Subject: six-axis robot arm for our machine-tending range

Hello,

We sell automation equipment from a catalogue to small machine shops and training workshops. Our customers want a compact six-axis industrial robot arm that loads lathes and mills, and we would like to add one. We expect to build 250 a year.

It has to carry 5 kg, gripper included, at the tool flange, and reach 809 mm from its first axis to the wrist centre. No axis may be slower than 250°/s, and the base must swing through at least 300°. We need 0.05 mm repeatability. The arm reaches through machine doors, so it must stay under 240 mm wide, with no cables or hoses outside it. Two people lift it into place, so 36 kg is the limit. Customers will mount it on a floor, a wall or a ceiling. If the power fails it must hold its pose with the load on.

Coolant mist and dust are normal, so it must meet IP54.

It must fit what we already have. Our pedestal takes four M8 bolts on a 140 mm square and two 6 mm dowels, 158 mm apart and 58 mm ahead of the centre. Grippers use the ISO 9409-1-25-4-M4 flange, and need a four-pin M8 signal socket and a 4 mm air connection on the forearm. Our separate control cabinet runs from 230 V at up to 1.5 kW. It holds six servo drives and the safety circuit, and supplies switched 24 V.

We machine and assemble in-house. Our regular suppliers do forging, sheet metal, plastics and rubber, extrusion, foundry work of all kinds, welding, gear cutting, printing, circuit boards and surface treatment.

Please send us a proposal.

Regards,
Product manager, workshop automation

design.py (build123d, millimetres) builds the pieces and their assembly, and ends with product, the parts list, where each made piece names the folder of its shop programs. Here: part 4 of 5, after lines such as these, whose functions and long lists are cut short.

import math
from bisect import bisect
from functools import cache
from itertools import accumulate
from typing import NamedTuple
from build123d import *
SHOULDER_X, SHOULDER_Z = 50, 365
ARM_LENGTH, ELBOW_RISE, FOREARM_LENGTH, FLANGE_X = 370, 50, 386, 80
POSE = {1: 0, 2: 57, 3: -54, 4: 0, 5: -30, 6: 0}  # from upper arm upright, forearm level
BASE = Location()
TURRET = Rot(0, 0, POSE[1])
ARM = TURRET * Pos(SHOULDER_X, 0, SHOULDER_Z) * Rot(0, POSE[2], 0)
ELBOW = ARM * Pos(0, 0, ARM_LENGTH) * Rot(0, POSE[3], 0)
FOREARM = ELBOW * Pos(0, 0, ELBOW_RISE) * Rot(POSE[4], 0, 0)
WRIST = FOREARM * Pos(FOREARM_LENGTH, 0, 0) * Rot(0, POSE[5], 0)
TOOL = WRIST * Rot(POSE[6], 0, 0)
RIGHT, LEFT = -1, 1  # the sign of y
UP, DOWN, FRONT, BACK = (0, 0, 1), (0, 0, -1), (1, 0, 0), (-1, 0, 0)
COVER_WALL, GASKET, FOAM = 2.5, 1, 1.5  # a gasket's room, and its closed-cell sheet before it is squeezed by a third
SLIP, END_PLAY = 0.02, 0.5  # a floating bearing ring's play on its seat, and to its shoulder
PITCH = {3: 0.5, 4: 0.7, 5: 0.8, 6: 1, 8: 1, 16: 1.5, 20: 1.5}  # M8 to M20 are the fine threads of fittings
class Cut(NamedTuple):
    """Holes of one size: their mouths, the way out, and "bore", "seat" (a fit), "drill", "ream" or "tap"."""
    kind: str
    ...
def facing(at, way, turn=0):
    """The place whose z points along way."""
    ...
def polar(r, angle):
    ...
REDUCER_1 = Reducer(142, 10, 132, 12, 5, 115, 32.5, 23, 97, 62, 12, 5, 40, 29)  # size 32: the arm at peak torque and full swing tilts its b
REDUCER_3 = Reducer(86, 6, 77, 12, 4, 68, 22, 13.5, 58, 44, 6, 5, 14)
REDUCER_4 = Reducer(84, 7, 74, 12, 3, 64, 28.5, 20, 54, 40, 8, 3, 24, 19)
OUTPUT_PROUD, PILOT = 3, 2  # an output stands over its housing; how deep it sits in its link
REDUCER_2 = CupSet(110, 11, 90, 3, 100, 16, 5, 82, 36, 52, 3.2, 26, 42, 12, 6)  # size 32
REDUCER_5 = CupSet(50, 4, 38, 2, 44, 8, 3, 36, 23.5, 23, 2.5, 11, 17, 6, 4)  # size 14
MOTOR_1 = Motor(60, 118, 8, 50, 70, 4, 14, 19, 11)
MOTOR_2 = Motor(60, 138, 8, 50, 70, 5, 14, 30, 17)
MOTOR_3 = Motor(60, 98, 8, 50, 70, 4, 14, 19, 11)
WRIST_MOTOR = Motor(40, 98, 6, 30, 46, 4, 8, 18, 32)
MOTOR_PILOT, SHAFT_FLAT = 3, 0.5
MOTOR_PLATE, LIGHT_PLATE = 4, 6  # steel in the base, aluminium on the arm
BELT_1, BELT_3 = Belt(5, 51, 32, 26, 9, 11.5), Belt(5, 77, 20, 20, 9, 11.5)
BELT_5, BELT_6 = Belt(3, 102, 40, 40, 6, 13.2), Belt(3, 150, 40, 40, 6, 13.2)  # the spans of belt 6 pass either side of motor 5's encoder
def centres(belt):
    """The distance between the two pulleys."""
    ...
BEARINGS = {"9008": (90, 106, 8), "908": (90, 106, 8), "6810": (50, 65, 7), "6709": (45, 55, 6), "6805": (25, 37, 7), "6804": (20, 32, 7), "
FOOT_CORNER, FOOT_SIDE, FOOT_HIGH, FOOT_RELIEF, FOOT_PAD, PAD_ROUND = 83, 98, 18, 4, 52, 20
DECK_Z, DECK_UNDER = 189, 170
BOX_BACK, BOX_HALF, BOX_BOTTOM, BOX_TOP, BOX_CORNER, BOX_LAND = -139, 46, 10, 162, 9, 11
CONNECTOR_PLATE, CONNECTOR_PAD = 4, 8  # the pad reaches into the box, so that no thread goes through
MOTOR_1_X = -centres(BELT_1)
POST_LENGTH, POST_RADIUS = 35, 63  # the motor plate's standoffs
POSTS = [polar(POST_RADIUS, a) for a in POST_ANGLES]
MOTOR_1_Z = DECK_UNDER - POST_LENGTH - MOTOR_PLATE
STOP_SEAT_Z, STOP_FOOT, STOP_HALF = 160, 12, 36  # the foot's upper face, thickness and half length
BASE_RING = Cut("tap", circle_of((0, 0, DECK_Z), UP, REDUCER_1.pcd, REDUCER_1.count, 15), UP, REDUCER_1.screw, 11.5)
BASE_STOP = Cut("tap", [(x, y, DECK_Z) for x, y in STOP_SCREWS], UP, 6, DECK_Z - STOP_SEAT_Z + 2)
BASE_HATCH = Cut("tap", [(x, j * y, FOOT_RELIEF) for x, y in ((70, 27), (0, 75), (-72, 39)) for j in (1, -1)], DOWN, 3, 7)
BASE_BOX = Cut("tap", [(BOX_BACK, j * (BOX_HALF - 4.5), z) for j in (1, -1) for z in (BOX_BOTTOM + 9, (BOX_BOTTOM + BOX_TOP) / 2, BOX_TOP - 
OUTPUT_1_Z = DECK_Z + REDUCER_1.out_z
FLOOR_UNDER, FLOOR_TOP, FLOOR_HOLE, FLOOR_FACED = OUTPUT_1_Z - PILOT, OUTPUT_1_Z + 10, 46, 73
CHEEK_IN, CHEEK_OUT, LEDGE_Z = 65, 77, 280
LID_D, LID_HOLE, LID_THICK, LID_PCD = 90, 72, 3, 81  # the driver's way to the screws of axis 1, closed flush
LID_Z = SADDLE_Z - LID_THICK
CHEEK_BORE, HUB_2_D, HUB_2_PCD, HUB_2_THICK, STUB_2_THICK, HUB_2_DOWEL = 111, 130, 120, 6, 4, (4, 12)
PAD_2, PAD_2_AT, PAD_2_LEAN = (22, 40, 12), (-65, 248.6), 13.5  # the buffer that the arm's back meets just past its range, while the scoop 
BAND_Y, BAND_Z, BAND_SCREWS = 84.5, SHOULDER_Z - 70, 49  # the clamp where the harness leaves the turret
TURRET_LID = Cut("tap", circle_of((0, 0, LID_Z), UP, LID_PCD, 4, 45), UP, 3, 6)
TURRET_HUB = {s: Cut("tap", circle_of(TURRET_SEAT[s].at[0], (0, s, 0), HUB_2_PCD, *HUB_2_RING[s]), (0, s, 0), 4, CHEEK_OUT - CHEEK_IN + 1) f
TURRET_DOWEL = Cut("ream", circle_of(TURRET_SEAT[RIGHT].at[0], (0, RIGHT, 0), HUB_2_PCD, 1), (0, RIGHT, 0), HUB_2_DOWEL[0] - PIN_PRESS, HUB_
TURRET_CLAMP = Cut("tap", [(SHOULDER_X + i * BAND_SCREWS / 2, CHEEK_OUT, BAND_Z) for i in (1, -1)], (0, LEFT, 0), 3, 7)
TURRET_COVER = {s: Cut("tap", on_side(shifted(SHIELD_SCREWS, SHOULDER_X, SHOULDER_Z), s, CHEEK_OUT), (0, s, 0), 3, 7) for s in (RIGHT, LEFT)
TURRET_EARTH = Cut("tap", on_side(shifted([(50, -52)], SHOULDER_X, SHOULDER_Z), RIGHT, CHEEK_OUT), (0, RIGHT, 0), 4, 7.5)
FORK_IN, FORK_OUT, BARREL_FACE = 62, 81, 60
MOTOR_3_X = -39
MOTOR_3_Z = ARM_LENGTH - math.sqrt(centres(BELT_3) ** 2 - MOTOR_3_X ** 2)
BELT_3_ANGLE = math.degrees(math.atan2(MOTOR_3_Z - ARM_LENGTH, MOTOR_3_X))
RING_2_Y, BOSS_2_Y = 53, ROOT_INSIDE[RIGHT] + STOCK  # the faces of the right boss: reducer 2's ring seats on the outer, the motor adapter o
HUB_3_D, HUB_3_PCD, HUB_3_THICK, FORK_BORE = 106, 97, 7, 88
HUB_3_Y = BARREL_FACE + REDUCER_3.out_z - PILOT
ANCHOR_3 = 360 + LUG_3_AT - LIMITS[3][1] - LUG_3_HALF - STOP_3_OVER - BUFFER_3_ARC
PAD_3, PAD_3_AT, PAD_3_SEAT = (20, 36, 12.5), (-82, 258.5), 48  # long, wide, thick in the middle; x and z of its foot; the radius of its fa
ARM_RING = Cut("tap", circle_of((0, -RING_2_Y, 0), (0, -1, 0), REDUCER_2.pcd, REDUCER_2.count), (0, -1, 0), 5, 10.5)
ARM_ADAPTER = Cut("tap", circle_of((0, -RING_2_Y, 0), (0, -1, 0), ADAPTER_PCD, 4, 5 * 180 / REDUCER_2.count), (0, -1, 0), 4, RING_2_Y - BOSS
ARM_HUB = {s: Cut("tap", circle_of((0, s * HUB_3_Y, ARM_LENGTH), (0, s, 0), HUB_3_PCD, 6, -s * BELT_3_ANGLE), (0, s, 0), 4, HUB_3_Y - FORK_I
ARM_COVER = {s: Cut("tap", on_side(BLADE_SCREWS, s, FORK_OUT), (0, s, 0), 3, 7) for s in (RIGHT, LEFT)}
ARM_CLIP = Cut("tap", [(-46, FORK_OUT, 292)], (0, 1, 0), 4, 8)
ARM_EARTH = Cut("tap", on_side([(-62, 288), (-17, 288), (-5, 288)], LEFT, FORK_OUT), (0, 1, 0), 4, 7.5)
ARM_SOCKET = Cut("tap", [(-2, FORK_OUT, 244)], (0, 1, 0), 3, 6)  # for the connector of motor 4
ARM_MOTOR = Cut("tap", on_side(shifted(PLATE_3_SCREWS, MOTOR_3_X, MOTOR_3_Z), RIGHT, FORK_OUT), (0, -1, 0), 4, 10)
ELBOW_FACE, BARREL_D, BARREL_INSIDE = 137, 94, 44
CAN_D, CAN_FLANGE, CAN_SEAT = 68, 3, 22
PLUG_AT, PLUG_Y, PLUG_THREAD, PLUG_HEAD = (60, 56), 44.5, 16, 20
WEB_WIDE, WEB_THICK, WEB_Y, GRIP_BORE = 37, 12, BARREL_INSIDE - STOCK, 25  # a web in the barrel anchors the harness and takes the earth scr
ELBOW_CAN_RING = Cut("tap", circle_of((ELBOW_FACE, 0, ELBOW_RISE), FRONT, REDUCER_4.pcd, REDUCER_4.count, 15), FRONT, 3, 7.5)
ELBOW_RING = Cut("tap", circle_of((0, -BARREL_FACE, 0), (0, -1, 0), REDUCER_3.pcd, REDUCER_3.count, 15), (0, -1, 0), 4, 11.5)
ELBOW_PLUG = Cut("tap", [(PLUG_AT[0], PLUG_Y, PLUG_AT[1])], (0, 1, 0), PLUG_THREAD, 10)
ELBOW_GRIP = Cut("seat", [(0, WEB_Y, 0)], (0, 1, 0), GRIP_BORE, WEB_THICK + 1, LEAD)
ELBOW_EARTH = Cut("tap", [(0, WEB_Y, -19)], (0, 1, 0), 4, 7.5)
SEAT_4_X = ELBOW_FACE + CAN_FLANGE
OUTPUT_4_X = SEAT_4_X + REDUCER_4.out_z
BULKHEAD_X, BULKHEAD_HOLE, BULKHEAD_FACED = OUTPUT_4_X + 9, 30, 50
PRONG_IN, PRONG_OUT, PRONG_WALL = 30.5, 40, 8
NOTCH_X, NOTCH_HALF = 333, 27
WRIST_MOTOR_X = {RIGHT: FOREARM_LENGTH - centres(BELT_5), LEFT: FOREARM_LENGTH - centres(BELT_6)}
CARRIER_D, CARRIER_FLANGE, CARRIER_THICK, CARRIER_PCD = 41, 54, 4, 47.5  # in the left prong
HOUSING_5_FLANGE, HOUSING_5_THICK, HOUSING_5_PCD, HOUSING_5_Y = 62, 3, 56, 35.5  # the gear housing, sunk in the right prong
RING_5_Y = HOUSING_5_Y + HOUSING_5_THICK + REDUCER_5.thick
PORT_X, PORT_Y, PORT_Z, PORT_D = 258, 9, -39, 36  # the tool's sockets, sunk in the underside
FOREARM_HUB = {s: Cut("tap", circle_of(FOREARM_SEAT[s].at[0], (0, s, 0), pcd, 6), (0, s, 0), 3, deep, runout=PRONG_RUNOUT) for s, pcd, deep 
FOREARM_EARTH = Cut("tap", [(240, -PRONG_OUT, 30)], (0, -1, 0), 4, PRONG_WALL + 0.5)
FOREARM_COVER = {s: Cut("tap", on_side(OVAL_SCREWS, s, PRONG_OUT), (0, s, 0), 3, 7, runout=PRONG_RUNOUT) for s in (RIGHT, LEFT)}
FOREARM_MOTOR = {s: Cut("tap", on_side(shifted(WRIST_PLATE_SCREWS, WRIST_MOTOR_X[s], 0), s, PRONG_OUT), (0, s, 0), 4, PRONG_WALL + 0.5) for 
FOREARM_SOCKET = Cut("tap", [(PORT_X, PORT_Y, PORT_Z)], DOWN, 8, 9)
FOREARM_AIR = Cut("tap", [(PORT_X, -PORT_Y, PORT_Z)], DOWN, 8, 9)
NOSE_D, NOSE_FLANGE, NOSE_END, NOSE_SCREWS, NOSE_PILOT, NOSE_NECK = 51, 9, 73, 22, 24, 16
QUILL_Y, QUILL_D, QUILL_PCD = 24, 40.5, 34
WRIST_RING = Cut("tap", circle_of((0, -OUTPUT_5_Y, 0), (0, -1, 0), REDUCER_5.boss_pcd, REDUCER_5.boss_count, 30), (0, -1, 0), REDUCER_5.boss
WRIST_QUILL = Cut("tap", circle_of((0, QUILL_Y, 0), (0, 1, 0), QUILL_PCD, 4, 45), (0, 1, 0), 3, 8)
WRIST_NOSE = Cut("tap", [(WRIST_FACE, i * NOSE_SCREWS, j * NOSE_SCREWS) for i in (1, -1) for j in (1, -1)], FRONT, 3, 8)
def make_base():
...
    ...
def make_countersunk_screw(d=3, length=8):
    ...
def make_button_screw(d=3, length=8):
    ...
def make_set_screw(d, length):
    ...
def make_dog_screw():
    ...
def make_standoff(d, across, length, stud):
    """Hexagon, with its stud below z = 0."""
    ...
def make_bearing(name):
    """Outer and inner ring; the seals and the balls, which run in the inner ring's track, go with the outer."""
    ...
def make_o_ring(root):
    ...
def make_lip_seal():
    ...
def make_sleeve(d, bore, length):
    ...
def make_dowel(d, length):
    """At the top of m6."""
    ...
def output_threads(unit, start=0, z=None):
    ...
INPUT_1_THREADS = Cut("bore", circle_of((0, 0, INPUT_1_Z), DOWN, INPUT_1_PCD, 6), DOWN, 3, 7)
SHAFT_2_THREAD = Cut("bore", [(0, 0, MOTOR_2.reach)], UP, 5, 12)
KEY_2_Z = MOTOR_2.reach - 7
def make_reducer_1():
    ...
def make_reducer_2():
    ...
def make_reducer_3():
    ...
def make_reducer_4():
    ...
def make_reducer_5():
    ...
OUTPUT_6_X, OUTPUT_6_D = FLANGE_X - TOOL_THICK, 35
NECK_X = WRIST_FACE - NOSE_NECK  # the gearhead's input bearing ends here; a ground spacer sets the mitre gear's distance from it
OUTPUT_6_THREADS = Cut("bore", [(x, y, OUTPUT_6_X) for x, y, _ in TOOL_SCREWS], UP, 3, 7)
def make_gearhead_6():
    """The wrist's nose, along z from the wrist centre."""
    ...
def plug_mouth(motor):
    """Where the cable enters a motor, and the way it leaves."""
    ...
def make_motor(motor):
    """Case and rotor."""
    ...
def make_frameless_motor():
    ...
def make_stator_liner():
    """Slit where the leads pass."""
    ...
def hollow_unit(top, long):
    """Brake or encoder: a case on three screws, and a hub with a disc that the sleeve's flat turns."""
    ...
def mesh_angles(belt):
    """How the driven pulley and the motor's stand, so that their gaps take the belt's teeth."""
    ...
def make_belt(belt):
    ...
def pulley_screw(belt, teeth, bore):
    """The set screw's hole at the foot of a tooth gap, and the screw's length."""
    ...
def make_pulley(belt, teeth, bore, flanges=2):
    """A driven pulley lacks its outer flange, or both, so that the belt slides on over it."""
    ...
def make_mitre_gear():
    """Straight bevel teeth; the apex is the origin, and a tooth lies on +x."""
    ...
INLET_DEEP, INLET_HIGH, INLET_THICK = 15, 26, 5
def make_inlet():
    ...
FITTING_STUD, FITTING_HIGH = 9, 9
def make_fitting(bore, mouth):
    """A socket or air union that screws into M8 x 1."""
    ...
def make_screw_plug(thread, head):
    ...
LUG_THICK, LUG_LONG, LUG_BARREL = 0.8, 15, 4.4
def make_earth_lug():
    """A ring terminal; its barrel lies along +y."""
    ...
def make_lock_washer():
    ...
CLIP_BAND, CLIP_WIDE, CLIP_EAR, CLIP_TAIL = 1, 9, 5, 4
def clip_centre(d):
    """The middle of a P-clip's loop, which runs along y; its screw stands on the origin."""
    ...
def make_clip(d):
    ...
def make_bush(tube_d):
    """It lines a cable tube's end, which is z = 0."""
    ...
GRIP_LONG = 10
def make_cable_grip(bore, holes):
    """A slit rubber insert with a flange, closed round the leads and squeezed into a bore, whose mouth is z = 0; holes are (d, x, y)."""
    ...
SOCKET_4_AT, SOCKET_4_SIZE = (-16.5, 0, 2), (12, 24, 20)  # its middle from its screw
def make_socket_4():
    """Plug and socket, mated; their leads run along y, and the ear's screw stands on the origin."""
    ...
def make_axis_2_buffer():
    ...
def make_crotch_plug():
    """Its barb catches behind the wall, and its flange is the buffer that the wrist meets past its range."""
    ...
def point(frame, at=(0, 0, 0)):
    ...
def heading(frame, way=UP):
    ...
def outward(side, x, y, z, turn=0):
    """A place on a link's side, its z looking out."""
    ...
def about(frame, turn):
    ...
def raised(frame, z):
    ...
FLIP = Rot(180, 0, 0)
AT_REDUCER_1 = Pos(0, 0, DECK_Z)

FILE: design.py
AT_MOTOR_1 = Pos(MOTOR_1_X, 0, MOTOR_1_Z)
AT_BELT_1 = Pos(0, 0, MOTOR_1_Z + BELT_1.rise) * Rot(0, 0, 180)
AT_BOTTOM = Pos(0, 0, FOOT_RELIEF) * FLIP
AT_CONNECTORS = facing((BOX_BACK, 0, BOX_MIDDLE), BACK)
AT_INLET = AT_CONNECTORS * Pos(0, INLET_AT, CONNECTOR_PLATE)
AT_CELL = AT_CONNECTORS * Pos(0, BOARD_AT, CONNECTOR_PLATE)
AT_BOARD = about(raised(AT_CELL, -CONNECTOR_PLATE - CONNECTOR_PAD - BOARD_POST - BOARD_THICK), 180)
AT_TUBE_1 = TURRET * Pos(0, 0, FLOOR_TOP)
AT_LID = TURRET * Pos(0, 0, LID_Z)
AT_CHEEK = {s: TURRET * outward(s, SHOULDER_X, CHEEK_OUT, SHOULDER_Z) for s in (RIGHT, LEFT)}
AT_SHIELD = {s: TURRET * Pos(SHOULDER_X, 0, SHOULDER_Z) * Rot(0, 0, 90 - 90 * s) for s in (RIGHT, LEFT)}
AT_REDUCER_2 = ARM * outward(RIGHT, 0, RING_2_Y, 0)
AT_CUP_2 = raised(AT_CHEEK[RIGHT], RING_2_Y - CHEEK_OUT)
AT_CLAMP_2 = TURRET * Pos(SHOULDER_X, CHEEK_OUT, BAND_Z - LINER[2] / 2)
AT_LINERS = [AT_CLAMP_2 * Pos(0, LINER[1], LINER[2]) * FLIP, AT_CLAMP_2 * Pos(0, LINER[1], 0)]
AT_BUFFER_2 = TURRET * Pos(PAD_2_AT[0], 0, PAD_2_AT[1]) * Rot(0, -PAD_2_LEAN, 0)
AT_ADAPTER = AT_REDUCER_2 * FLIP
AT_MOTOR_2 = about(raised(AT_ADAPTER, ADAPTER_THICK) * FLIP, -90)
AT_CLIP_2 = AT_ADAPTER * Pos(CLIP_2_RADIUS, 0, ADAPTER_TOP)
AT_FORK = {s: ARM * outward(s, 0, HUB_3_Y, ARM_LENGTH) for s in (RIGHT, LEFT)}
AT_HUB_3 = about(AT_FORK[RIGHT], BELT_3_ANGLE)
AT_REDUCER_3 = ELBOW * outward(RIGHT, 0, BARREL_FACE, 0)
AT_OUTPUT_3 = raised(AT_HUB_3, BARREL_FACE - HUB_3_Y)
AT_PLATE_3 = ARM * outward(RIGHT, MOTOR_3_X, FORK_OUT, MOTOR_3_Z)
AT_BELT_3 = raised(AT_HUB_3, FORK_OUT + BELT_3.rise - HUB_3_Y)
AT_BUFFER_3 = ARM * outward(RIGHT, 0, -FORK_IN, ARM_LENGTH, ANCHOR_3)
AT_PAD_3 = ARM * facing((PAD_3_AT[0] - PAD_3[0] / 2, 0, PAD_3_AT[1]), FRONT)
AT_GRIP_3 = ELBOW * facing(ELBOW_GRIP.at[0], ELBOW_GRIP.way)
AT_SOCKET_4 = ARM * facing(ARM_SOCKET.at[0], ARM_SOCKET.way)
AT_CAN = ELBOW * facing((ELBOW_FACE, 0, ELBOW_RISE), FRONT)
AT_REDUCER_4 = raised(AT_CAN, CAN_FLANGE)
AT_TUBE_4 = FOREARM * facing((BULKHEAD_X, 0, 0), FRONT)
AT_PRONG = {s: FOREARM * outward(s, FOREARM_LENGTH, PRONG_OUT, 0) for s in (RIGHT, LEFT)}
AT_WRIST_MOTOR = {s: FOREARM * outward(s, WRIST_MOTOR_X[s], PRONG_OUT, 0) for s in (RIGHT, LEFT)}
AT_WRIST_BELT = {s: about(raised(AT_PRONG[s], BELT_5.rise), 180) for s in (RIGHT, LEFT)}
AT_GEAR_5 = raised(AT_PRONG[RIGHT], RING_5_Y - PRONG_OUT)
AT_WRIST_RIGHT = WRIST * outward(RIGHT, 0, 0, 0)
AT_QUILL = WRIST * outward(LEFT, 0, QUILL_Y, 0)
AT_NOSE = WRIST * facing((0, 0, 0), FRONT)
AT_OUTPUT_6 = TOOL * facing((0, 0, 0), FRONT)
AT_FLANGE = raised(AT_OUTPUT_6, OUTPUT_6_X)
AT_CLIP_1 = Pos(*CLIP_POST_AT, MOTOR_1_Z - CLIP_POST) * FLIP * Rot(0, 0, 90)
AT_CLIP_3 = facing(ARM_CLIP.at[0], ARM_CLIP.way)
CLIP_1, CLIP_2, CLIP_3 = 17, 16, 13  # each closes tight on its leads
AT_EARTH = [AT_CONNECTORS * facing(PLATE_EARTH.at[0], DOWN, 180), TURRET * facing(TURRET_EARTH.at[0], TURRET_EARTH.way, 128), ELBOW * facing(ELBOW_EARTH.at[0], ELBOW_EARTH.way, -110),
            *[ARM * facing(at, ARM_EARTH.way) for at in ARM_EARTH.at], FOREARM * facing(FOREARM_EARTH.at[0], FOREARM_EARTH.way, 90)]
AT_DOGS = [AT_CAN * facing((cut.way[0] * (REDUCER_4.shaft / 2 + DOG_SCREW - DOG[1]), 0, cut.at[0][2]), cut.way) for cut in SLEEVE_SCREWS]


def tube_ends(at, length):
    """The mouth with the grip, and the one with the bush."""
    return raised(at, RING_THICK), raised(at, RING_THICK - length) * FLIP


def pulleys(belt, at):
    """The places of a belt's driven pulley and of its motor's."""
    driven, driver = mesh_angles(belt)
    return about(at, driven), about(at * Pos(centres(belt), 0, 0), driver)


AT_PULLEYS = {1: pulleys(BELT_1, AT_BELT_1), 3: pulleys(BELT_3, AT_BELT_3), 5: pulleys(BELT_5, AT_WRIST_BELT[RIGHT]), 6: pulleys(BELT_6, AT_WRIST_BELT[LEFT])}
AT_ROTOR = {axis: raised(AT_PULLEYS[axis][1], -belt.rise) for axis, belt in ((1, BELT_1), (3, BELT_3), (5, BELT_5), (6, BELT_6))}
AT_INPUT_1 = raised(AT_PULLEYS[1][0], DECK_Z - MOTOR_1_Z - BELT_1.rise)
AT_INPUT_5, AT_BEVEL = (raised(AT_PULLEYS[axis][0], -PULLEY_KEY_Y) for axis in (5, 6))
AT_INPUT_6 = about(AT_NOSE, 180 / MITRE_TEETH - mesh_angles(BELT_6)[0] + POSE[5])
AT_MOTOR = {1: AT_MOTOR_1, 2: AT_MOTOR_2, 3: about(AT_PLATE_3, 90), 5: AT_WRIST_MOTOR[RIGHT], 6: AT_WRIST_MOTOR[LEFT]}
MOTORS = {1: MOTOR_1, 2: MOTOR_2, 3: MOTOR_3, 5: WRIST_MOTOR, 6: WRIST_MOTOR}
DRIVE_KEYS = {"motor 1": AT_PULLEYS[1][1], "motor 2": raised(AT_MOTOR_2, KEY_2_Z), "motor 3": AT_PULLEYS[3][1], "input 3": AT_PULLEYS[3][0]}  # by body
WRIST_KEYS = [("motor 5", AT_PULLEYS[5][1]), ("motor 6", AT_PULLEYS[6][1]), ("input 5", raised(AT_INPUT_5, CAM_KEY_Y)), ("input 5", AT_PULLEYS[5][0]),
              ("bevel 6", raised(AT_BEVEL, MITRE_KEY_Z)), ("bevel 6", AT_PULLEYS[6][0]), ("input 6", raised(AT_INPUT_6, MITRE_KEY_Z))]


# ---------------------------------------------------------------- screws
class Screws(NamedTuple):
    body: str
    threads: list  # (frame, Cut)
    grip: float
    length: float


def sides(frame, cuts):
    return [(frame, cuts[s]) for s in (RIGHT, LEFT)]


def from_behind(cut, thick):
    """Threads that go through, as a screw meets them from the far side."""
    return cut._replace(at=[tuple(a - w * thick for a, w in zip(at, cut.way)) for at in cut.at], way=tuple(-w for w in cut.way))


SCREWS = {
    "Axis 1 flange screw": Screws("base", [(BASE, BASE_RING)], REDUCER_1.thick, 20),
    "Axis 1 stop screw": Screws("base", [(BASE, from_behind(BASE_STOP, DECK_Z - STOP_SEAT_Z))], STOP_FOOT, 25),
    "Axis 1 pulley screw": Screws("input 1", [(AT_INPUT_1, INPUT_1_THREADS)], PULLEY_1_WEB, 14),
    "Axis 1 motor screw": Screws("base", [(AT_MOTOR_1, motor_threads(MOTOR_1, MOTOR_PLATE))], MOTOR_1.flange, 12),
    "Axis 1 plate screw": Screws("base", [(BASE, Cut("tap", [(x, y, DECK_UNDER - POST_LENGTH) for x, y in POSTS], DOWN, 5, 10))], MOTOR_PLATE, 12),
    "Base clip screw": Screws("base", [(AT_CLIP_1, Cut("tap", [(0, 0, 0)], UP, 4, 8))], 2 * CLIP_BAND, 8),
    "Bottom screw": Screws("base", [(BASE, BASE_HATCH)], GASKET + BOTTOM_PLATE, 8),
    "Connector plate screw": Screws("base", [(BASE, BASE_BOX)], CONNECTOR_PLATE, 10),
    "Connector screw": Screws("base", [(AT_CONNECTORS, PLATE_INLET)], INLET_THICK, 12),
    "Earth screw": Screws("base", [(AT_CONNECTORS, PLATE_EARTH)], 2 * LUG_THICK, 8),
    "Turret earth screw": Screws("turret", [(TURRET, TURRET_EARTH)], 2 * LUG_THICK, 8),
    "Elbow earth screw": Screws("elbow", [(ELBOW, ELBOW_EARTH)], 2 * LUG_THICK, 8),
    "Arm earth screw": Screws("upper arm", [(ARM, ARM_EARTH)], 2 * LUG_THICK, 8),
    "Forearm earth screw": Screws("forearm", [(FOREARM, FOREARM_EARTH)], 2 * LUG_THICK, 8),
    "Board screw": Screws("base", [(AT_CONNECTORS, PLATE_BOARD._replace(at=[(x, y, z - BOARD_POST) for x, y, z in PLATE_BOARD.at]))], BOARD_THICK, 6),
    "Battery lid screw": Screws("base", [(AT_CONNECTORS, PLATE_CELL)], CELL_LID_THICK, 8),
    "Axis 1 output screw": Screws("turret", [(TURRET * AT_REDUCER_1, output_threads(REDUCER_1))], FLOOR_TOP - OUTPUT_1_Z + RING_THICK, 20),
    "Lid screw": Screws("turret", [(TURRET, TURRET_LID)], LID_THICK, 8),
    "Axis 2 hub screw": Screws("turret", [(TURRET, TURRET_HUB[RIGHT])], HUB_2_THICK, 16),
    "Axis 2 output screw": Screws("turret", [(AT_CHEEK[RIGHT], from_behind(HUB_2_CUP, HUB_2_WEB))], REDUCER_2.boss_thick, 10),
    "Turret clamp screw": Screws("turret", [(TURRET, TURRET_CLAMP)], BRIDGE_HIGH, 25),
    "Cable guide screw": Screws("turret", [(AT_CHEEK[LEFT], STUB_2_GUIDE)], GUIDE_EAR, 6),
    "Axis 2 stub screw": Screws("turret", [(TURRET, TURRET_HUB[LEFT])], STUB_2_THICK, 12),
    "Shoulder cover screw": Screws("turret", sides(TURRET, TURRET_COVER), GASKET + SCREW_FLOOR, 10),
    "Axis 2 shaft screw": Screws("motor 2", [(AT_MOTOR_2, SHAFT_2_THREAD)], CAM_2_END + ADAPTER_THICK + END_WASHER[2] - MOTOR_2.reach, 12),
    "Axis 2 motor screw": Screws("upper arm", [(AT_ADAPTER, from_behind(ADAPTER_MOTOR, ADAPTER_THICK - ADAPTER.start))], MOTOR_2.flange, 20),
    "Axis 2 adapter screw": Screws("upper arm", [(ARM, from_behind(ARM_ADAPTER, ADAPTER_SEAT))], ADAPTER_FLANGE, 12),
    "Root clip screw": Screws("upper arm", [(AT_ADAPTER, from_behind(ADAPTER_CLIP, ADAPTER_THICK - ADAPTER.start))], ADAPTER_TOP - ADAPTER_THICK + 2 * CLIP_BAND, 20),
    "Axis 2 flange screw": Screws("upper arm", [(ARM, ARM_RING)], REDUCER_2.thick + NOSE_2_FLANGE, 25),
    "Axis 3 hub screw": Screws("upper arm", [(ARM, ARM_HUB[RIGHT])], HUB_3_THICK, 16),
    "Axis 3 output screw": Screws("upper arm", [(AT_OUTPUT_3, output_threads(REDUCER_3, 30))], HUB_3_THICK - PILOT, 12),
    "Axis 3 stub screw": Screws("upper arm", [(ARM, ARM_HUB[LEFT])], HUB_3_THICK, 16),
    "Axis 3 motor screw": Screws("upper arm", [(AT_PLATE_3, motor_threads(MOTOR_3, LIGHT_PLATE))], MOTOR_3.flange, 14),
    "Axis 3 plate screw": Screws("upper arm", [(ARM, ARM_MOTOR)], LIGHT_PLATE, 12),
    "Arm clip screw": Screws("upper arm", [(ARM, ARM_CLIP)], 2 * CLIP_BAND, 8),
    "Socket screw": Screws("upper arm", [(ARM, ARM_SOCKET)], 3, 8),
    "Elbow cover screw": Screws("upper arm", sides(ARM, ARM_COVER), GASKET + SCREW_FLOOR, 10),
    "Axis 3 flange screw": Screws("elbow", [(ELBOW, ELBOW_RING)], REDUCER_3.thick, 16),
    "Axis 4 brake screw": Screws("elbow", [(AT_CAN, CAN_BRAKE)], BRAKE_LONG + ENCODER_LONG, 30),
    "Axis 4 flange screw": Screws("elbow", [(ELBOW, ELBOW_CAN_RING)], CAN_FLANGE + REDUCER_4.thick, 16),
    "Axis 4 output screw": Screws("forearm", [(raised(AT_TUBE_4, SEAT_4_X - BULKHEAD_X), output_threads(REDUCER_4))], BULKHEAD_X - OUTPUT_4_X + RING_THICK, 16),
    "Axis 5 housing screw": Screws("forearm", [(FOREARM, FOREARM_HUB[RIGHT])], HOUSING_5_THICK, 8),
    "Axis 5 flange screw": Screws("forearm", [(AT_GEAR_5, HOUSING_5_HOLES[1])], REDUCER_5.thick + GEAR_COVER_THICK, 12),
    "Carrier screw": Screws("forearm", [(FOREARM, FOREARM_HUB[LEFT])], CARRIER_THICK, 10),
    "Axis 5 motor screw": Screws("forearm", [(AT_MOTOR[5], motor_threads(WRIST_MOTOR, LIGHT_PLATE))], WRIST_MOTOR.flange, 12),
    "Axis 6 motor screw": Screws("forearm", [(AT_MOTOR[6], motor_threads(WRIST_MOTOR, LIGHT_PLATE))], WRIST_MOTOR.flange, 12),
    "Axis 5 plate screw": Screws("forearm", [(FOREARM, FOREARM_MOTOR[RIGHT])], LIGHT_PLATE, 12),
    "Axis 6 plate screw": Screws("forearm", [(FOREARM, FOREARM_MOTOR[LEFT])], LIGHT_PLATE, 12),
    "Forearm cover screw": Screws("forearm", sides(FOREARM, FOREARM_COVER), GASKET + SCREW_FLOOR, 10),
    "Axis 5 output screw": Screws("wrist", [(WRIST, WRIST_RING)], REDUCER_5.boss_thick, 10),

    "Quill screw": Screws("wrist", [(WRIST, WRIST_QUILL)], QUILL_FLANGE, 10),
    "Gearhead screw": Screws("wrist", [(WRIST, WRIST_NOSE)], NOSE_FLANGE, 16),
    "Tool flange screw": Screws("flange", [(AT_OUTPUT_6, OUTPUT_6_THREADS)], TOOL_THICK - TOOL_SUNK, 10),
}


def seats(name):
    return [raised(frame * facing(at, cut.way), SCREWS[name].grip) for frame, cut in SCREWS[name].threads for at in cut.at]


BUTTON_HEADS = ("Turret clamp screw", "Axis 2 stub screw", "Axis 2 adapter screw", "Axis 5 housing screw")  # ISO 7380


def screws(name):
    shape = (make_button_screw if name in BUTTON_HEADS else make_cap_screw)(SCREWS[name].threads[0][1].d, SCREWS[name].length)
    return [place * shape for place in seats(name)]


def pulley_grub(at, belt, teeth, bore):
    """The place of a pulley's set screw, its tip on the shaft's flat."""
    return at * facing((bore / 2 - SHAFT_FLAT + pulley_screw(belt, teeth, bore)[1], 0, 0), FRONT)


GRUBS = {  # body, place, thread, length
    "Motor 1 set screw": ("motor 1", pulley_grub(AT_PULLEYS[1][1], BELT_1, BELT_1.driver, 14), 5, 6),
    "Motor 3 set screw": ("motor 3", pulley_grub(AT_PULLEYS[3][1], BELT_3, BELT_3.driver, 14), 5, 6),
    "Input 3 set screw": ("input 3", pulley_grub(AT_PULLEYS[3][0], BELT_3, BELT_3.driven, 14), 5, 6),
    "Motor 5 set screw": ("motor 5", pulley_grub(AT_PULLEYS[5][1], BELT_5, BELT_5.driver, 8), 3, 4),
    "Input 5 set screw": ("input 5", pulley_grub(AT_PULLEYS[5][0], BELT_5, BELT_5.driven, 8), 3, 4),
    "Motor 6 set screw": ("motor 6", pulley_grub(AT_PULLEYS[6][1], BELT_6, BELT_6.driver, 8), 3, 4),
    "Bevel pulley set screw": ("bevel 6", pulley_grub(AT_PULLEYS[6][0], BELT_6, BELT_6.driven, 8), 3, 4),
    "Bevel gear set screw": ("bevel 6", AT_BEVEL * facing((8 - SHAFT_FLAT, 0, MITRE_SCREW_Z), FRONT), 3, 4),
    "Input 6 set screw": ("input 6", AT_INPUT_6 * facing((8 - SHAFT_FLAT, 0, MITRE_SCREW_Z), FRONT), 3, 4),
}


def grub(name):
    _, place, d, length = GRUBS[name]
    return place * make_set_screw(d, length)


# ---------------------------------------------------------------- the harness
# Each lead's place in the sections of the harness: loose in a cable tube, packed in the clips and in the loop of axis 2, lying in the trough, and cupped before it and fanned after it.
FOREARM_LEADS = ("motor 5", "motor 6", "tool", "air", "earth")
ELBOW_LEADS = (*FOREARM_LEADS, "motor 4", "branch earth")
LOOSE = dict(zip(LEADS, [(5, 7), (-8, -2.4), (2.2, -3.3), (8, -2.4), (0, -7.8), (-2.85, 1.6), (2.85, 1.6), (-2.2, -3.3), (0, 5)]))
IN_CLIP_1 = dict(zip(LEADS, [(6, 4), (-5.2, -1.6), (3.8, -5.2), (5.4, -0.3), (-1, -5.6), (-3.9, 4.1), (1.9, 4.3), (0, -0.7), (-1.1, 7.1)]))
IN_CLIP_2 = dict(zip(TURRET_BAND, [(-5.1, -1.4), (-2.6, -5.7), (-3.1, 4.3), (2.1, -5.1), (2.6, 4.9), (5.5, -0.7), (0, 0), (6.3, 3.2)]))
IN_CLIP_3 = dict(zip(ELBOW_LEADS, [(-2.6, 3.1), (3.5, 2), (-4.6, -1.2), (3.9, -2.7), (0, 0), (-0.7, -3.9), (1.3, 5.4)]))
IN_TROUGH = {name: polar(GUIDE_FLOOR + LEADS[name] / 2 + 0.1, math.degrees(at / (GUIDE_FLOOR + 3)) - 90) for name, (at, _) in TURRET_BAND.items()}
CUPPED = {name: (at, at ** 2 / 100) for name, (at, _) in TURRET_BAND.items()}
FANNED = {name: (0.7 * at + 0.2 * IN_CLIP_2[name][0], at ** 2 / 140) for name, (at, _) in TURRET_BAND.items()}
LOOP_RADIUS, LOOP_Y, LOOP_HALF, LOOP_AT = 53, 1, 24, 200  # the loop's legs lie on this radius, this far to each side of LOOP_Y; its U begins at this angle on the arm
INLET_BACK = (BOX_BACK - CONNECTOR_PLATE + INLET_DEEP, 0, BOX_MIDDLE - INLET_AT)
BASE_LOOP = [((35, 48, 50), (1, -0.5, -0.4)), ((61, 8, 37), (0.1, -1, -0.2)), ((45, -38, 32), (-0.7, -0.7, 0)), ((6, -56, 36), (-1, 0.1, 0.3)), ((-10, -36, 56), (0, 0.7, 0.7))]
# A way point is the section, its body and frame, its middle, the way along, and the way across.
TO_TURRET = [
    (BASE_BAND, "base", BASE, (INLET_BACK[0], 10, INLET_BACK[2]), FRONT, UP),
    (BASE_BAND, "base", BASE, (-88, 35.5, INLET_BACK[2]), FRONT, UP),
    (BASE_BAND, "base", BASE, (-58, 36, INLET_BACK[2]), FRONT, UP),
    (IN_CLIP_1, "base", AT_CLIP_1, clip_centre(CLIP_1), (0, -1, 0), FRONT),
    *[(LOOSE, "base", BASE, at, way, (-at[0], -at[1], 0)) for at, way in BASE_LOOP],
    (LOOSE, "base", BASE, (-4, -12, 84), (0.2, 0.5, 0.9), FRONT),
    (LOOSE, "turret", TURRET, (0, 0, FLOOR_TOP + RING_THICK - TUBE_1_LENGTH - 1), UP, FRONT),
    (LOOSE, "turret", TURRET, (0, 0, FLOOR_TOP + RING_THICK + 2), UP, FRONT),
]
TO_SHOULDER = TO_TURRET + [
    (TURRET_BAND, "turret", TURRET, (8, 26, 245.5), (0.35, 1, 0), FRONT),
    (TURRET_BAND, "turret", TURRET, (28, 57, 244), (0.5, 1, 0), FRONT),
    (TURRET_BAND, "turret", TURRET, (44, 79, 266), (0.42, 0.25, 1), FRONT),
    (TURRET_BAND, "turret", TURRET, (SHOULDER_X, BAND_Y, BAND_Z), UP, FRONT),
]


def on_drum(section, body_name, frame, angle, y, r, way):
    """A way point round axis 2: angle runs from +z toward +x, and way is (forward, along y, outward)."""
    return section, body_name, frame * Rot(0, angle, 0), (0, y, r), way, (way[1], -way[0], 0)


SHOULDER = TURRET * Pos(SHOULDER_X, 0, SHOULDER_Z)
TO_ROOT = [
    (CUPPED, "turret", SHOULDER, (0, 79.5, -45), (0, -1, 1.1), FRONT),
    *[(IN_TROUGH, "turret", SHOULDER, (0, y, 0), (0, -1, 0), FRONT) for y in (65, 58)],
    on_drum(FANNED, "turret", SHOULDER, 194, 34, 45.5, (1, -1.6, 0.3)),
    *[on_drum(IN_CLIP_2, "upper arm", ARM, LOOP_AT + math.degrees(LOOP_HALF * s / LOOP_RADIUS), LOOP_Y + LOOP_HALF * c, LOOP_RADIUS, (c, -s, 0)) for c, s in (polar(1, a) for a in range(0, 181, 45))],
    *[on_drum(IN_CLIP_2, "upper arm", ARM, a, LOOP_Y - LOOP_HALF, r, BACK) for a, r in ((165, LOOP_RADIUS), (128, LOOP_RADIUS - 1))],
    (IN_CLIP_2, "upper arm", AT_CLIP_2, clip_centre(CLIP_2), (0, -1, 0), UP),
]
TO_ARM = TO_ROOT + [
    (IN_CLIP_2, "upper arm", ARM, (40, -18, 48), (-0.4, 0.2, 1), (0, 1, 0)),
    (LOOSE, "upper arm", ARM, (2, 6, 120), (-0.5, 0.35, 1), (0, 1, 0)),
]
TO_WINDOW = [
    (LOOSE, "upper arm", ARM, (-35, 42, 190), (-0.25, 0.6, 1), (1, 0.4, 0)),
    (LOOSE, "upper arm", ARM, (-36, 82, 240), (0.05, 0.7, 1), FRONT),
]
TO_ELBOW = [
    (IN_CLIP_3, "upper arm", ARM * AT_CLIP_3, clip_centre(CLIP_3), (0, -1, 0), FRONT),
    (LOOSE, "upper arm", ARM, (-3, 93, 343), (0.25, -0.1, 1), FRONT),
    (LOOSE, "upper arm", ARM, (-1, 63, ARM_LENGTH + 1), (0, -1, 0.1), (1, 0, 0.7)),
    (LOOSE, "elbow", ELBOW, (0, WEB_Y + 2, 0), (0, -1, 0), FRONT),
    (LOOSE, "elbow", ELBOW, (0, WEB_Y - GRIP_LONG, 0), (0, -1, 0), FRONT),
]
IN_ELBOW = [(LOOSE, "elbow", ELBOW, (-14, 2, 6), (-0.5, -0.5, 0.6), (0.8, -1.7, 0.2))]
TO_FOREARM = [
    (LOOSE, "elbow", ELBOW, (-17, -5, 34), (0.4, 0.1, 0.9), (1, -1, 0)),
    (LOOSE, "elbow", ELBOW, (18, 0, ELBOW_RISE), FRONT, (0, -1, 0)),
    (LOOSE, "forearm", FOREARM, (BULKHEAD_X + RING_THICK - TUBE_4_LENGTH, 0, 0), FRONT, (0, -1, 0)),
    (LOOSE, "forearm", FOREARM, (BULKHEAD_X + RING_THICK + 2, 0, 0), FRONT, (0, -1, 0)),
]


def lane(way_points, name):
    """One lead's points along the harness."""
    out = []
    for places, body_name, frame, at, way, across in way_points:
        way, (a, b) = Vector(way).normalized(), places[name]
        across = (Vector(across) - way * way.dot(Vector(across))).normalized()
        out.append([body_name, point(frame, Vector(at) + across * a + way.cross(across) * b), heading(frame, way)])
    return out


def via(body_name, frame, at, way):
    return [[body_name, point(frame, at), heading(frame, way)]]


def into_motor(body_name, axis):
    at, way = plug_mouth(MOTORS[axis])
    return via(body_name, AT_MOTOR[axis], at, tuple(-v for v in way))


def to_port(y):
    return via("forearm", FOREARM, (WRIST_MOTOR_X[LEFT] - 8, y, 26), FRONT) + via("forearm", FOREARM, (PORT_X - 22, y, 26), FRONT) + via("forearm", FOREARM, (PORT_X, y, 4), DOWN) + via("forearm", FOREARM, (PORT_X, y, PORT_Z + FITTING_STUD), DOWN)


def cable(d, through_points, finish="black rubber"):
    return {"d": d, "finish": finish, "through": through_points}


def lead(name, way_points, end, finish="orange rubber", start=()):
    return cable(LEADS[name], [*start, *lane(way_points, name), *end], finish)


def at_lug(body_name, k, way=-1):
    """A lead goes into the barrel of an earth lug, or with way = 1 leaves it."""
    return via(body_name, AT_EARTH[k - 1], (0, LUG_LONG - 3, LUG_BARREL / 2 + 0.1), (0, way, 0))


def at_socket_4(end):
    x, _, z = SOCKET_4_AT
    return via("upper arm", AT_SOCKET_4, (x, end * SOCKET_4_SIZE[1] / 2, z + 4), (0, -1, 0))


TO_RIGHT_CHEEK = [((12, -28, 245), (0.35, -1, 0)), ((32, -58, 246), (0.6, -1, 0.1)), ((49, -80, 268), (0.45, -0.25, 1)), ((57, -83, 284), (0.45, 0, 1)), ((77.5, -81, 301.7), (1, 0.08, 0.35))]
TO_MOTOR_2 = [((31, -19, 39), (-0.75, 0.3, 0.55)), ((3, 8, 45), (-0.4, 0.9, -0.2)), ((0, 48, 33.5), (0, 1, 0))]
TO_ELBOW_LUG = [((14, 17, 3), (1, -0.3, -0.5)), ((29, 33, -7), (-0.1, 1, -0.2)), ((19, 44, -13), (-1, 0.2, -0.35))]
WHOLE_WAY = TO_SHOULDER + TO_ARM + TO_WINDOW + TO_ELBOW + IN_ELBOW + TO_FOREARM

if __name__ == "__main__":
    reducer_1, reducer_2, reducer_3, reducer_4, reducer_5, gearhead_6 = make_reducer_1(), make_reducer_2(), make_reducer_3(), make_reducer_4(), make_reducer_5(), make_gearhead_6()
    stator_4, rotor_4 = make_frameless_motor()
    brake_4, encoder_4 = hollow_unit(CAN_END, BRAKE_LONG), hollow_unit(CAN_END - BRAKE_LONG, ENCODER_LONG)
    shoulder_cover, shoulder_gasket, duct_gasket = make_shoulder_cover(), make_shoulder_gasket(), make_duct_gasket()
    elbow_gasket, forearm_gasket, wrist_plate, mitre_gear = make_elbow_gasket(), make_forearm_gasket(), make_wrist_motor_plate(), make_mitre_gear()
    post, board_post, countersunk = make_standoff(5, 8, POST_LENGTH, 8), make_standoff(3, 5.5, BOARD_POST, 6), make_countersunk_screw()
    liner, air_union, drive_key, wrist_key = make_turret_clamp_liner(), make_fitting(2.5, 4), make_key(MOTOR_1.shaft), make_key(WRIST_MOTOR.shaft)
    earth_lug, lock_washer, shim = make_earth_lug(), make_lock_washer(), make_sleeve(SHIM_D, 3.1, GASKET)
    at_bearing_2, at_bearing_3 = ARM * outward(LEFT, 0, BEARING_2_Y, 0), ELBOW * outward(LEFT, 0, BEARING_3_Y, 0)
    at_bearing_4, at_bearing_5 = raised(AT_CAN, BEARING_4_Z), raised(AT_PRONG[LEFT], BEARING_5_Y - PRONG_OUT)
    at_bearings_6 = [raised(AT_QUILL, y - QUILL_Y) for y in (QUILL_IN, QUILL_OUT - BEARINGS["688"][2])]
    at_roller_2, at_bearing_5r = raised(AT_CUP_2, ROLLER_2_Y - RING_2_Y), raised(AT_WRIST_RIGHT, BEARING_5R_Y)
    at_input_bearing, at_tail_bearing = raised(AT_WRIST_RIGHT, INPUT_BEARING_Y), raised(AT_WRIST_RIGHT, TAIL_5_Y)
    assembly = Compound(children=[
        BASE * make_base(),  # Base-1
        AT_REDUCER_1 * reducer_1[0],  # Reducer 1 housing-1
        TURRET * AT_REDUCER_1 * reducer_1[1],  # Reducer 1 output-1
        AT_INPUT_1 * reducer_1[2],  # Reducer 1 input-1
        raised(AT_INPUT_1, INPUT_1_Z) * make_axis_1_pulley(),  # Axis 1 pulley-1
        *[Pos(x, y, DECK_UNDER) * FLIP * post for x, y in POSTS],  # Motor standoff
        AT_MOTOR_1 * make_axis_1_motor_plate(),  # Axis 1 motor plate-1
        AT_MOTOR[1] * make_motor(MOTOR_1)[0],  # Motor 1 case-1
        AT_ROTOR[1] * make_motor(MOTOR_1)[1],  # Motor 1 rotor-1
        AT_PULLEYS[1][1] * make_pulley(BELT_1, BELT_1.driver, MOTOR_1.shaft),  # Motor 1 pulley-1
        AT_BELT_1 * make_belt(BELT_1),  # Axis 1 belt-1
        Pos(*CLIP_POST_AT, MOTOR_1_Z) * FLIP * make_standoff(4, 7, CLIP_POST, 4),  # Clip standoff-1
        AT_CLIP_1 * make_clip(CLIP_1),  # Base cable clamp-1
        Pos(0, 0, STOP_SEAT_Z) * make_axis_1_stop_pin(),  # Axis 1 stop pin-1
        *[AT_BOTTOM * Pos(x, y) * shim for x, y in BOTTOM_SCREWS],  # Bottom shim
        AT_BOTTOM * make_bottom_gasket(),  # Bottom gasket-1
        raised(AT_BOTTOM, GASKET) * make_bottom_plate(),  # Bottom plate-1
        raised(AT_CONNECTORS, GASKET - FOAM) * make_connector_gasket(),  # Connector gasket-1
        AT_CONNECTORS * make_connector_plate(),  # Connector plate-1
        raised(AT_INLET, -GASKET) * make_inlet_gasket(),  # Inlet gasket-1
        AT_INLET * make_inlet(),  # Main connector-1
        *[at * earth_lug for at in AT_EARTH],  # Earth lug
        *[raised(at, LUG_THICK) * lock_washer for at in AT_EARTH],  # Earth lock washer
        AT_CONNECTORS * Pos(PLATE_AIR.at[0]) * air_union,  # Air union-1
        *[AT_CONNECTORS * Pos(at) * FLIP * board_post for at in PLATE_BOARD.at],  # Board standoff
        AT_BOARD * make_battery_board(),  # Battery board-1
        raised(AT_CELL, -GASKET) * make_battery_gasket(),  # Battery gasket-1
        AT_CELL * make_battery_lid(),  # Battery lid-1
        TURRET * make_turret(),  # Turret-1
        AT_TUBE_1 * make_axis_1_tube_ring(),  # Axis 1 tube ring-1
        raised(AT_TUBE_1, RING_THICK - TUBE_1_LENGTH) * make_axis_1_cable_tube(),  # Axis 1 cable tube-1
        tube_ends(AT_TUBE_1, TUBE_1_LENGTH)[1] * make_bush(TUBE_1),  # Axis 1 cable bush-1
        tube_ends(AT_TUBE_1, TUBE_1_LENGTH)[0] * make_cable_grip(TUBE_1 - 2 * TUBE_WALL, [(d, *LOOSE[name]) for name, d in LEADS.items()]),  # Axis 1 cable grip-1
        AT_LID * make_saddle_lid(),  # Saddle lid-1
        raised(AT_LID, LID.grooves[0][1] + GROOVE_WIDE / 2) * make_o_ring(LID.grooves[0][0]),  # Lid O-ring-1
        AT_CHEEK[RIGHT] * make_axis_2_hub_plate(),  # Axis 2 hub plate-1
        raised(AT_CHEEK[RIGHT], HUB_2_TOP) * make_screw_plug(HUB_2_PLUG.d, HUB_2_PLUG_HEAD),  # Axis 2 plug-1
        raised(TURRET * facing(TURRET_DOWEL.at[0], TURRET_DOWEL.way), HUB_2_THICK - 1 - HUB_2_DOWEL[1]) * make_dowel(*HUB_2_DOWEL),  # Axis 2 dowel-1
        AT_CHEEK[LEFT] * make_axis_2_stub(),  # Axis 2 stub-1
        raised(at_bearing_2, BEARINGS["9008"][2]) * make_sleeve(STUB_2_SHOULDER, BEARINGS["9008"][0], END_PLAY),  # Axis 2 shim-1
        AT_CHEEK[LEFT] * make_axis_2_cable_guide(),  # Axis 2 cable guide-1
        *[at * liner for at in AT_LINERS],  # Turret clamp liner
        AT_CLAMP_2 * make_turret_cable_clamp(),  # Turret cable clamp-1
        AT_BUFFER_2 * make_axis_2_buffer(),  # Axis 2 buffer-1
        *[AT_SHIELD[s] * outward(RIGHT, 0, -CHEEK_OUT - FOAM, 0) * shoulder_gasket for s in (RIGHT, LEFT)],  # Shoulder gasket
        *[AT_SHIELD[s] * Pos(0, CHEEK_OUT, LEDGE_Z - SHOULDER_Z) * duct_gasket for s in (RIGHT, LEFT)],  # Duct gasket
        *[AT_SHIELD[s] * shoulder_cover for s in (RIGHT, LEFT)],  # Shoulder cover
        ARM * make_upper_arm(),  # Upper arm-1
        at_bearing_2 * make_bearing("9008")[0],  # Axis 2 bearing outer-1
        at_bearing_2 * make_bearing("9008")[1],  # Axis 2 bearing inner-1
        AT_REDUCER_2 * reducer_2[0],  # Reducer 2 housing-1
        AT_CUP_2 * reducer_2[1],  # Reducer 2 output-1
        about(AT_REDUCER_2, -90) * reducer_2[2],  # Reducer 2 input-1
        raised(AT_REDUCER_2, REDUCER_2.thick) * make_axis_2_nose_ring(),  # Axis 2 nose ring-1
        at_roller_2 * make_bearing("908")[0],  # Axis 2 roller bearing outer-1
        at_roller_2 * make_bearing("908")[1],  # Axis 2 roller bearing inner-1
        AT_ADAPTER * make_axis_2_motor_adapter(),  # Axis 2 motor adapter-1
        raised(AT_ADAPTER, ADAPTER.grooves[0][1] + GROOVE_WIDE / 2) * make_o_ring(ADAPTER.grooves[0][0]),  # Adapter O-ring-1
        raised(AT_ADAPTER, ADAPTER.start) * make_lip_seal(),  # Motor 2 lip seal-1
        AT_MOTOR[2] * make_motor(MOTOR_2)[0],  # Motor 2 case-1
        AT_MOTOR[2] * make_motor(MOTOR_2)[1],  # Motor 2 rotor-1
        raised(AT_MOTOR[2], MOTOR_PILOT) * make_sleeve(*SEAL_RING),  # Motor 2 seal ring-1
        raised(AT_REDUCER_2, CAM_2_END) * make_sleeve(*END_WASHER),  # Motor 2 end washer-1
        AT_CLIP_2 * FLIP * make_sleeve(7, 4.3, ADAPTER_TOP - ADAPTER_THICK),  # Root clip spacer-1
        AT_CLIP_2 * make_clip(CLIP_2),  # Root cable clamp-1
        *[at * drive_key for at in DRIVE_KEYS.values()],  # Drive key
        *[at * wrist_key for _, at in WRIST_KEYS],  # Wrist key
        AT_HUB_3 * make_axis_3_hub_plate(),  # Axis 3 hub plate-1
        AT_FORK[LEFT] * make_axis_3_stub(),  # Axis 3 stub-1
        AT_BUFFER_3 * make_axis_3_buffer(),  # Axis 3 buffer-1
        AT_PAD_3 * make_axis_3_pad(),  # Axis 3 pad-1
        AT_SOCKET_4 * make_socket_4(),  # Motor 4 connector-1
        AT_PLATE_3 * make_axis_3_motor_plate(),  # Axis 3 motor plate-1
        AT_MOTOR[3] * make_motor(MOTOR_3)[0],  # Motor 3 case-1
        AT_ROTOR[3] * make_motor(MOTOR_3)[1],  # Motor 3 rotor-1
        AT_PULLEYS[3][0] * make_pulley(BELT_3, BELT_3.driven, REDUCER_3.shaft, flanges=1),  # Axis 3 pulley-1
        AT_PULLEYS[3][1] * make_pulley(BELT_3, BELT_3.driver, MOTOR_3.shaft),  # Motor 3 pulley-1
        AT_BELT_3 * make_belt(BELT_3),  # Axis 3 belt-1
        ARM * AT_CLIP_3 * make_clip(CLIP_3),  # Arm cable clamp-1
        *[ARM * outward(RIGHT, 0, y, 0) * elbow_gasket for y in (FORK_OUT, -FORK_OUT - FOAM)],  # Elbow gasket
        ARM * make_right_elbow_cover(),  # Right elbow cover-1
        ARM * make_left_elbow_cover(),  # Left elbow cover-1
        ELBOW * make_elbow_housing(),  # Elbow housing-1
        ELBOW * facing(ELBOW_PLUG.at[0], ELBOW_PLUG.way) * make_screw_plug(PLUG_THREAD, PLUG_HEAD),  # Elbow plug-1
        AT_GRIP_3 * make_cable_grip(GRIP_BORE, [(LEADS[name], LOOSE[name][0], -LOOSE[name][1]) for name in ELBOW_LEADS]),  # Axis 3 cable grip-1
        at_bearing_3 * make_bearing("6810")[0],  # Axis 3 bearing outer-1
        at_bearing_3 * make_bearing("6810")[1],  # Axis 3 bearing inner-1
        AT_REDUCER_3 * reducer_3[0],  # Reducer 3 housing-1
        AT_OUTPUT_3 * reducer_3[1],  # Reducer 3 output-1
        raised(AT_PULLEYS[3][0], BARREL_FACE - FORK_OUT - BELT_3.rise) * reducer_3[2],  # Reducer 3 input-1
        AT_REDUCER_4 * reducer_4[0],  # Reducer 4 housing-1
        raised(AT_TUBE_4, SEAT_4_X - BULKHEAD_X) * reducer_4[1],  # Reducer 4 output-1
        AT_REDUCER_4 * reducer_4[2],  # Reducer 4 input-1
        AT_CAN * make_axis_4_motor_can(),  # Axis 4 motor can-1
        AT_CAN * make_axis_4_rotor_sleeve(),  # Axis 4 rotor sleeve-1
        *[at * make_dog_screw() for at in AT_DOGS],  # Sleeve set screw
        AT_CAN * make_stator_liner(),  # Motor 4 liner-1
        AT_CAN * stator_4,  # Motor 4 stator-1
        AT_CAN * rotor_4,  # Motor 4 rotor-1
        at_bearing_4 * make_bearing("6805")[0],  # Motor 4 bearing outer-1
        at_bearing_4 * make_bearing("6805")[1],  # Motor 4 bearing inner-1
        AT_CAN * brake_4[0],  # Axis 4 brake-1
        AT_CAN * brake_4[1],  # Axis 4 brake disc-1
        AT_CAN * encoder_4[0],  # Axis 4 encoder-1
        AT_CAN * encoder_4[1],  # Axis 4 encoder ring-1
        FOREARM * make_forearm(),  # Forearm-1
        AT_TUBE_4 * make_axis_4_tube_ring(),  # Axis 4 tube ring-1
        raised(AT_TUBE_4, RING_THICK - TUBE_4_LENGTH) * make_axis_4_cable_tube(),  # Axis 4 cable tube-1
        tube_ends(AT_TUBE_4, TUBE_4_LENGTH)[1] * make_bush(TUBE_4),  # Axis 4 cable bush-1
        about(tube_ends(AT_TUBE_4, TUBE_4_LENGTH)[0], 180) * make_cable_grip(TUBE_4 - 2 * TUBE_WALL, [(LEADS[name], *LOOSE[name]) for name in FOREARM_LEADS]),  # Axis 4 cable grip-1

        FOREARM * facing((NOTCH_X, 0, 0), FRONT) * make_crotch_plug(),  # Crotch buffer plug-1
        FOREARM * facing(FOREARM_SOCKET.at[0], DOWN) * make_fitting(0, 6.5),  # Tool socket-1
        FOREARM * facing(FOREARM_AIR.at[0], DOWN) * air_union,  # Air union-2
        AT_GEAR_5 * make_axis_5_gear_housing(),  # Axis 5 gear housing-1
        AT_GEAR_5 * FLIP * reducer_5[0],  # Reducer 5 housing-1
        raised(AT_WRIST_RIGHT, RING_5_Y) * FLIP * reducer_5[1],  # Reducer 5 output-1
        raised(AT_INPUT_5, RING_5_Y) * FLIP * reducer_5[2],  # Reducer 5 input-1
        AT_INPUT_5 * make_axis_5_input_shaft(),  # Axis 5 input shaft-1
        AT_GEAR_5 * make_axis_5_gear_cover(),  # Axis 5 gear cover-1
        at_bearing_5r * make_bearing("6709")[0],  # Axis 5 main bearing outer-1
        at_bearing_5r * make_bearing("6709")[1],  # Axis 5 main bearing inner-1
        at_input_bearing * make_bearing("688")[0],  # Input 5 bearing outer-1
        at_input_bearing * make_bearing("688")[1],  # Input 5 bearing inner-1
        at_tail_bearing * make_bearing("684")[0],  # Input 5 tail bearing outer-1
        at_tail_bearing * make_bearing("684")[1],  # Input 5 tail bearing inner-1
        raised(at_bearing_5, -END_PLAY) * make_sleeve(23, BEARINGS["6804"][0], END_PLAY),  # Axis 5 shim-1
        AT_PRONG[LEFT] * make_wrist_bearing_carrier(),  # Wrist bearing carrier-1
        at_bearing_5 * make_bearing("6804")[0],  # Axis 5 bearing outer-1
        at_bearing_5 * make_bearing("6804")[1],  # Axis 5 bearing inner-1
        *[AT_MOTOR[axis] * wrist_plate for axis in (5, 6)],  # Wrist motor plate
        AT_MOTOR[5] * make_motor(WRIST_MOTOR)[0],  # Motor 5 case-1
        AT_ROTOR[5] * make_motor(WRIST_MOTOR)[1],  # Motor 5 rotor-1
        AT_MOTOR[6] * make_motor(WRIST_MOTOR)[0],  # Motor 6 case-1
        AT_ROTOR[6] * make_motor(WRIST_MOTOR)[1],  # Motor 6 rotor-1
        *[AT_PULLEYS[axis][0] * make_pulley(BELT_5, BELT_5.driven, WRIST_MOTOR.shaft, flanges=0) for axis in (5, 6)],  # Wrist pulley
        *[AT_PULLEYS[axis][1] * make_pulley(BELT_5, BELT_5.driver, WRIST_MOTOR.shaft) for axis in (5, 6)],  # Wrist motor pulley
        AT_WRIST_BELT[RIGHT] * make_belt(BELT_5),  # Axis 5 belt-1
        AT_WRIST_BELT[LEFT] * make_belt(BELT_6),  # Axis 6 belt-1
        *[FOREARM * outward(RIGHT, 0, y, 0) * forearm_gasket for y in (PRONG_OUT, -PRONG_OUT - FOAM)],  # Forearm gasket
        FOREARM * make_right_forearm_cover(),  # Right forearm cover-1
        FOREARM * make_left_forearm_cover(),  # Left forearm cover-1
        WRIST * make_wrist_body(),  # Wrist body-1
        AT_QUILL * make_wrist_quill(),  # Wrist quill-1
        *[at * make_bearing("688")[0] for at in at_bearings_6],  # Bevel bearing outer
        *[at * make_bearing("688")[1] for at in at_bearings_6],  # Bevel bearing inner
        AT_BEVEL * make_bevel_shaft(),  # Bevel shaft-1
        *[at * mitre_gear for at in (AT_BEVEL, AT_INPUT_6)],  # Mitre gear
        raised(AT_INPUT_6, QUILL_IN) * make_sleeve(10, 8, NECK_X - QUILL_IN),  # Mitre spacer-1
        AT_NOSE * gearhead_6[0],  # Reducer 6 housing-1
        AT_OUTPUT_6 * gearhead_6[1],  # Reducer 6 output-1
        AT_INPUT_6 * gearhead_6[2],  # Reducer 6 input-1
        AT_FLANGE * make_tool_flange(),  # Tool flange-1
        AT_FLANGE * Pos(0, TOOL_PCD / 2, -TOOL_DOWEL[1] / 2) * make_dowel(*TOOL_DOWEL),  # Flange dowel-1
        *[place * countersunk for place in seats("Bottom screw")],  # Bottom screw
        *screws("Axis 1 flange screw"),  # Axis 1 flange screw
        *screws("Axis 1 stop screw"),  # Axis 1 stop screw
        *screws("Axis 1 pulley screw"),  # Axis 1 pulley screw
        *screws("Axis 1 motor screw"),  # Axis 1 motor screw
        *screws("Axis 1 plate screw"),  # Axis 1 plate screw
        *screws("Base clip screw"),  # Base clip screw
        *screws("Connector plate screw"),  # Connector plate screw
        *screws("Connector screw"),  # Connector screw
        *screws("Earth screw"),  # Earth screw
        *screws("Turret earth screw"),  # Turret earth screw
        *screws("Elbow earth screw"),  # Elbow earth screw
        *screws("Arm earth screw"),  # Arm earth screw
        *screws("Forearm earth screw"),  # Forearm earth screw
        *screws("Board screw"),  # Board screw
        *screws("Battery lid screw"),  # Battery lid screw
        *screws("Axis 1 output screw"),  # Axis 1 output screw
        *[place * countersunk for place in seats("Lid screw")],  # Lid screw
        *screws("Axis 2 hub screw"),  # Axis 2 hub screw
        *screws("Axis 2 output screw"),  # Axis 2 output screw
        *screws("Axis 2 stub screw"),  # Axis 2 stub screw
        *screws("Cable guide screw"),  # Cable guide screw
        *screws("Turret clamp screw"),  # Turret clamp screw
        *screws("Shoulder cover screw"),  # Shoulder cover screw
        *screws("Axis 2 shaft screw"),  # Axis 2 shaft screw
        *screws("Axis 2 motor screw"),  # Axis 2 motor screw
        *screws("Axis 2 adapter screw"),  # Axis 2 adapter screw
        *screws("Root clip screw"),  # Root clip screw
        *screws("Axis 2 flange screw"),  # Axis 2 flange screw
        *screws("Axis 3 hub screw"),  # Axis 3 hub screw
        *screws("Axis 3 output screw"),  # Axis 3 output screw
        *screws("Axis 3 stub screw"),  # Axis 3 stub screw
        *screws("Axis 3 motor screw"),  # Axis 3 motor screw
        *screws("Axis 3 plate screw"),  # Axis 3 plate screw
        *screws("Arm clip screw"),  # Arm clip screw
        *screws("Socket screw"),  # Socket screw
        *screws("Elbow cover screw"),  # Elbow cover screw
        *screws("Axis 3 flange screw"),  # Axis 3 flange screw
        *screws("Axis 4 brake screw"),  # Axis 4 brake screw
        *screws("Axis 4 flange screw"),  # Axis 4 flange screw
        *screws("Axis 4 output screw"),  # Axis 4 output screw
        *screws("Axis 5 housing screw"),  # Axis 5 housing screw
        *screws("Axis 5 flange screw"),  # Axis 5 flange screw
        *screws("Carrier screw"),  # Carrier screw
        *screws("Axis 5 motor screw"),  # Axis 5 motor screw
        *screws("Axis 6 motor screw"),  # Axis 6 motor screw
        *screws("Axis 5 plate screw"),  # Axis 5 plate screw
        *screws("Axis 6 plate screw"),  # Axis 6 plate screw
        *screws("Forearm cover screw"),  # Forearm cover screw
        *screws("Axis 5 output screw"),  # Axis 5 output screw
        *screws("Quill screw"),  # Quill screw
        *screws("Gearhead screw"),  # Gearhead screw
        *screws("Tool flange screw"),  # Tool flange screw
        grub("Motor 1 set screw"),  # Motor 1 set screw-1
        grub("Motor 3 set screw"),  # Motor 3 set screw-1
        grub("Input 3 set screw"),  # Input 3 set screw-1
        grub("Motor 5 set screw"),  # Motor 5 set screw-1
        grub("Input 5 set screw"),  # Input 5 set screw-1
        grub("Motor 6 set screw"),  # Motor 6 set screw-1
        grub("Bevel pulley set screw"),  # Bevel pulley set screw-1
        grub("Bevel gear set screw"),  # Bevel gear set screw-1
        grub("Input 6 set screw"),  # Input 6 set screw-1
    ])

    def made(name, material, finish):
        return {name: {"folder": name.lower().replace(" ", "_"), "material": material, "finish": finish}}

    def threads(*cuts):
        return [{"male": False, "d": cut.d, "pitch": PITCH[cut.d], "from": list(at), "to": [a - w * cut.depth for a, w in zip(at, cut.way)]} for cut in cuts for at in cut.at]

    def stud(d, length):
        return [{"male": True, "d": d, "pitch": PITCH[d], "from": [0, 0, 0], "to": [0, 0, -length]}]

    def bought(name, sold_as, material, finish, grams, tapped=()):
        return {name: {"bought": sold_as, "material": material, "finish": finish, "grams": grams, **({"threads": list(tapped)} if tapped else {})}}
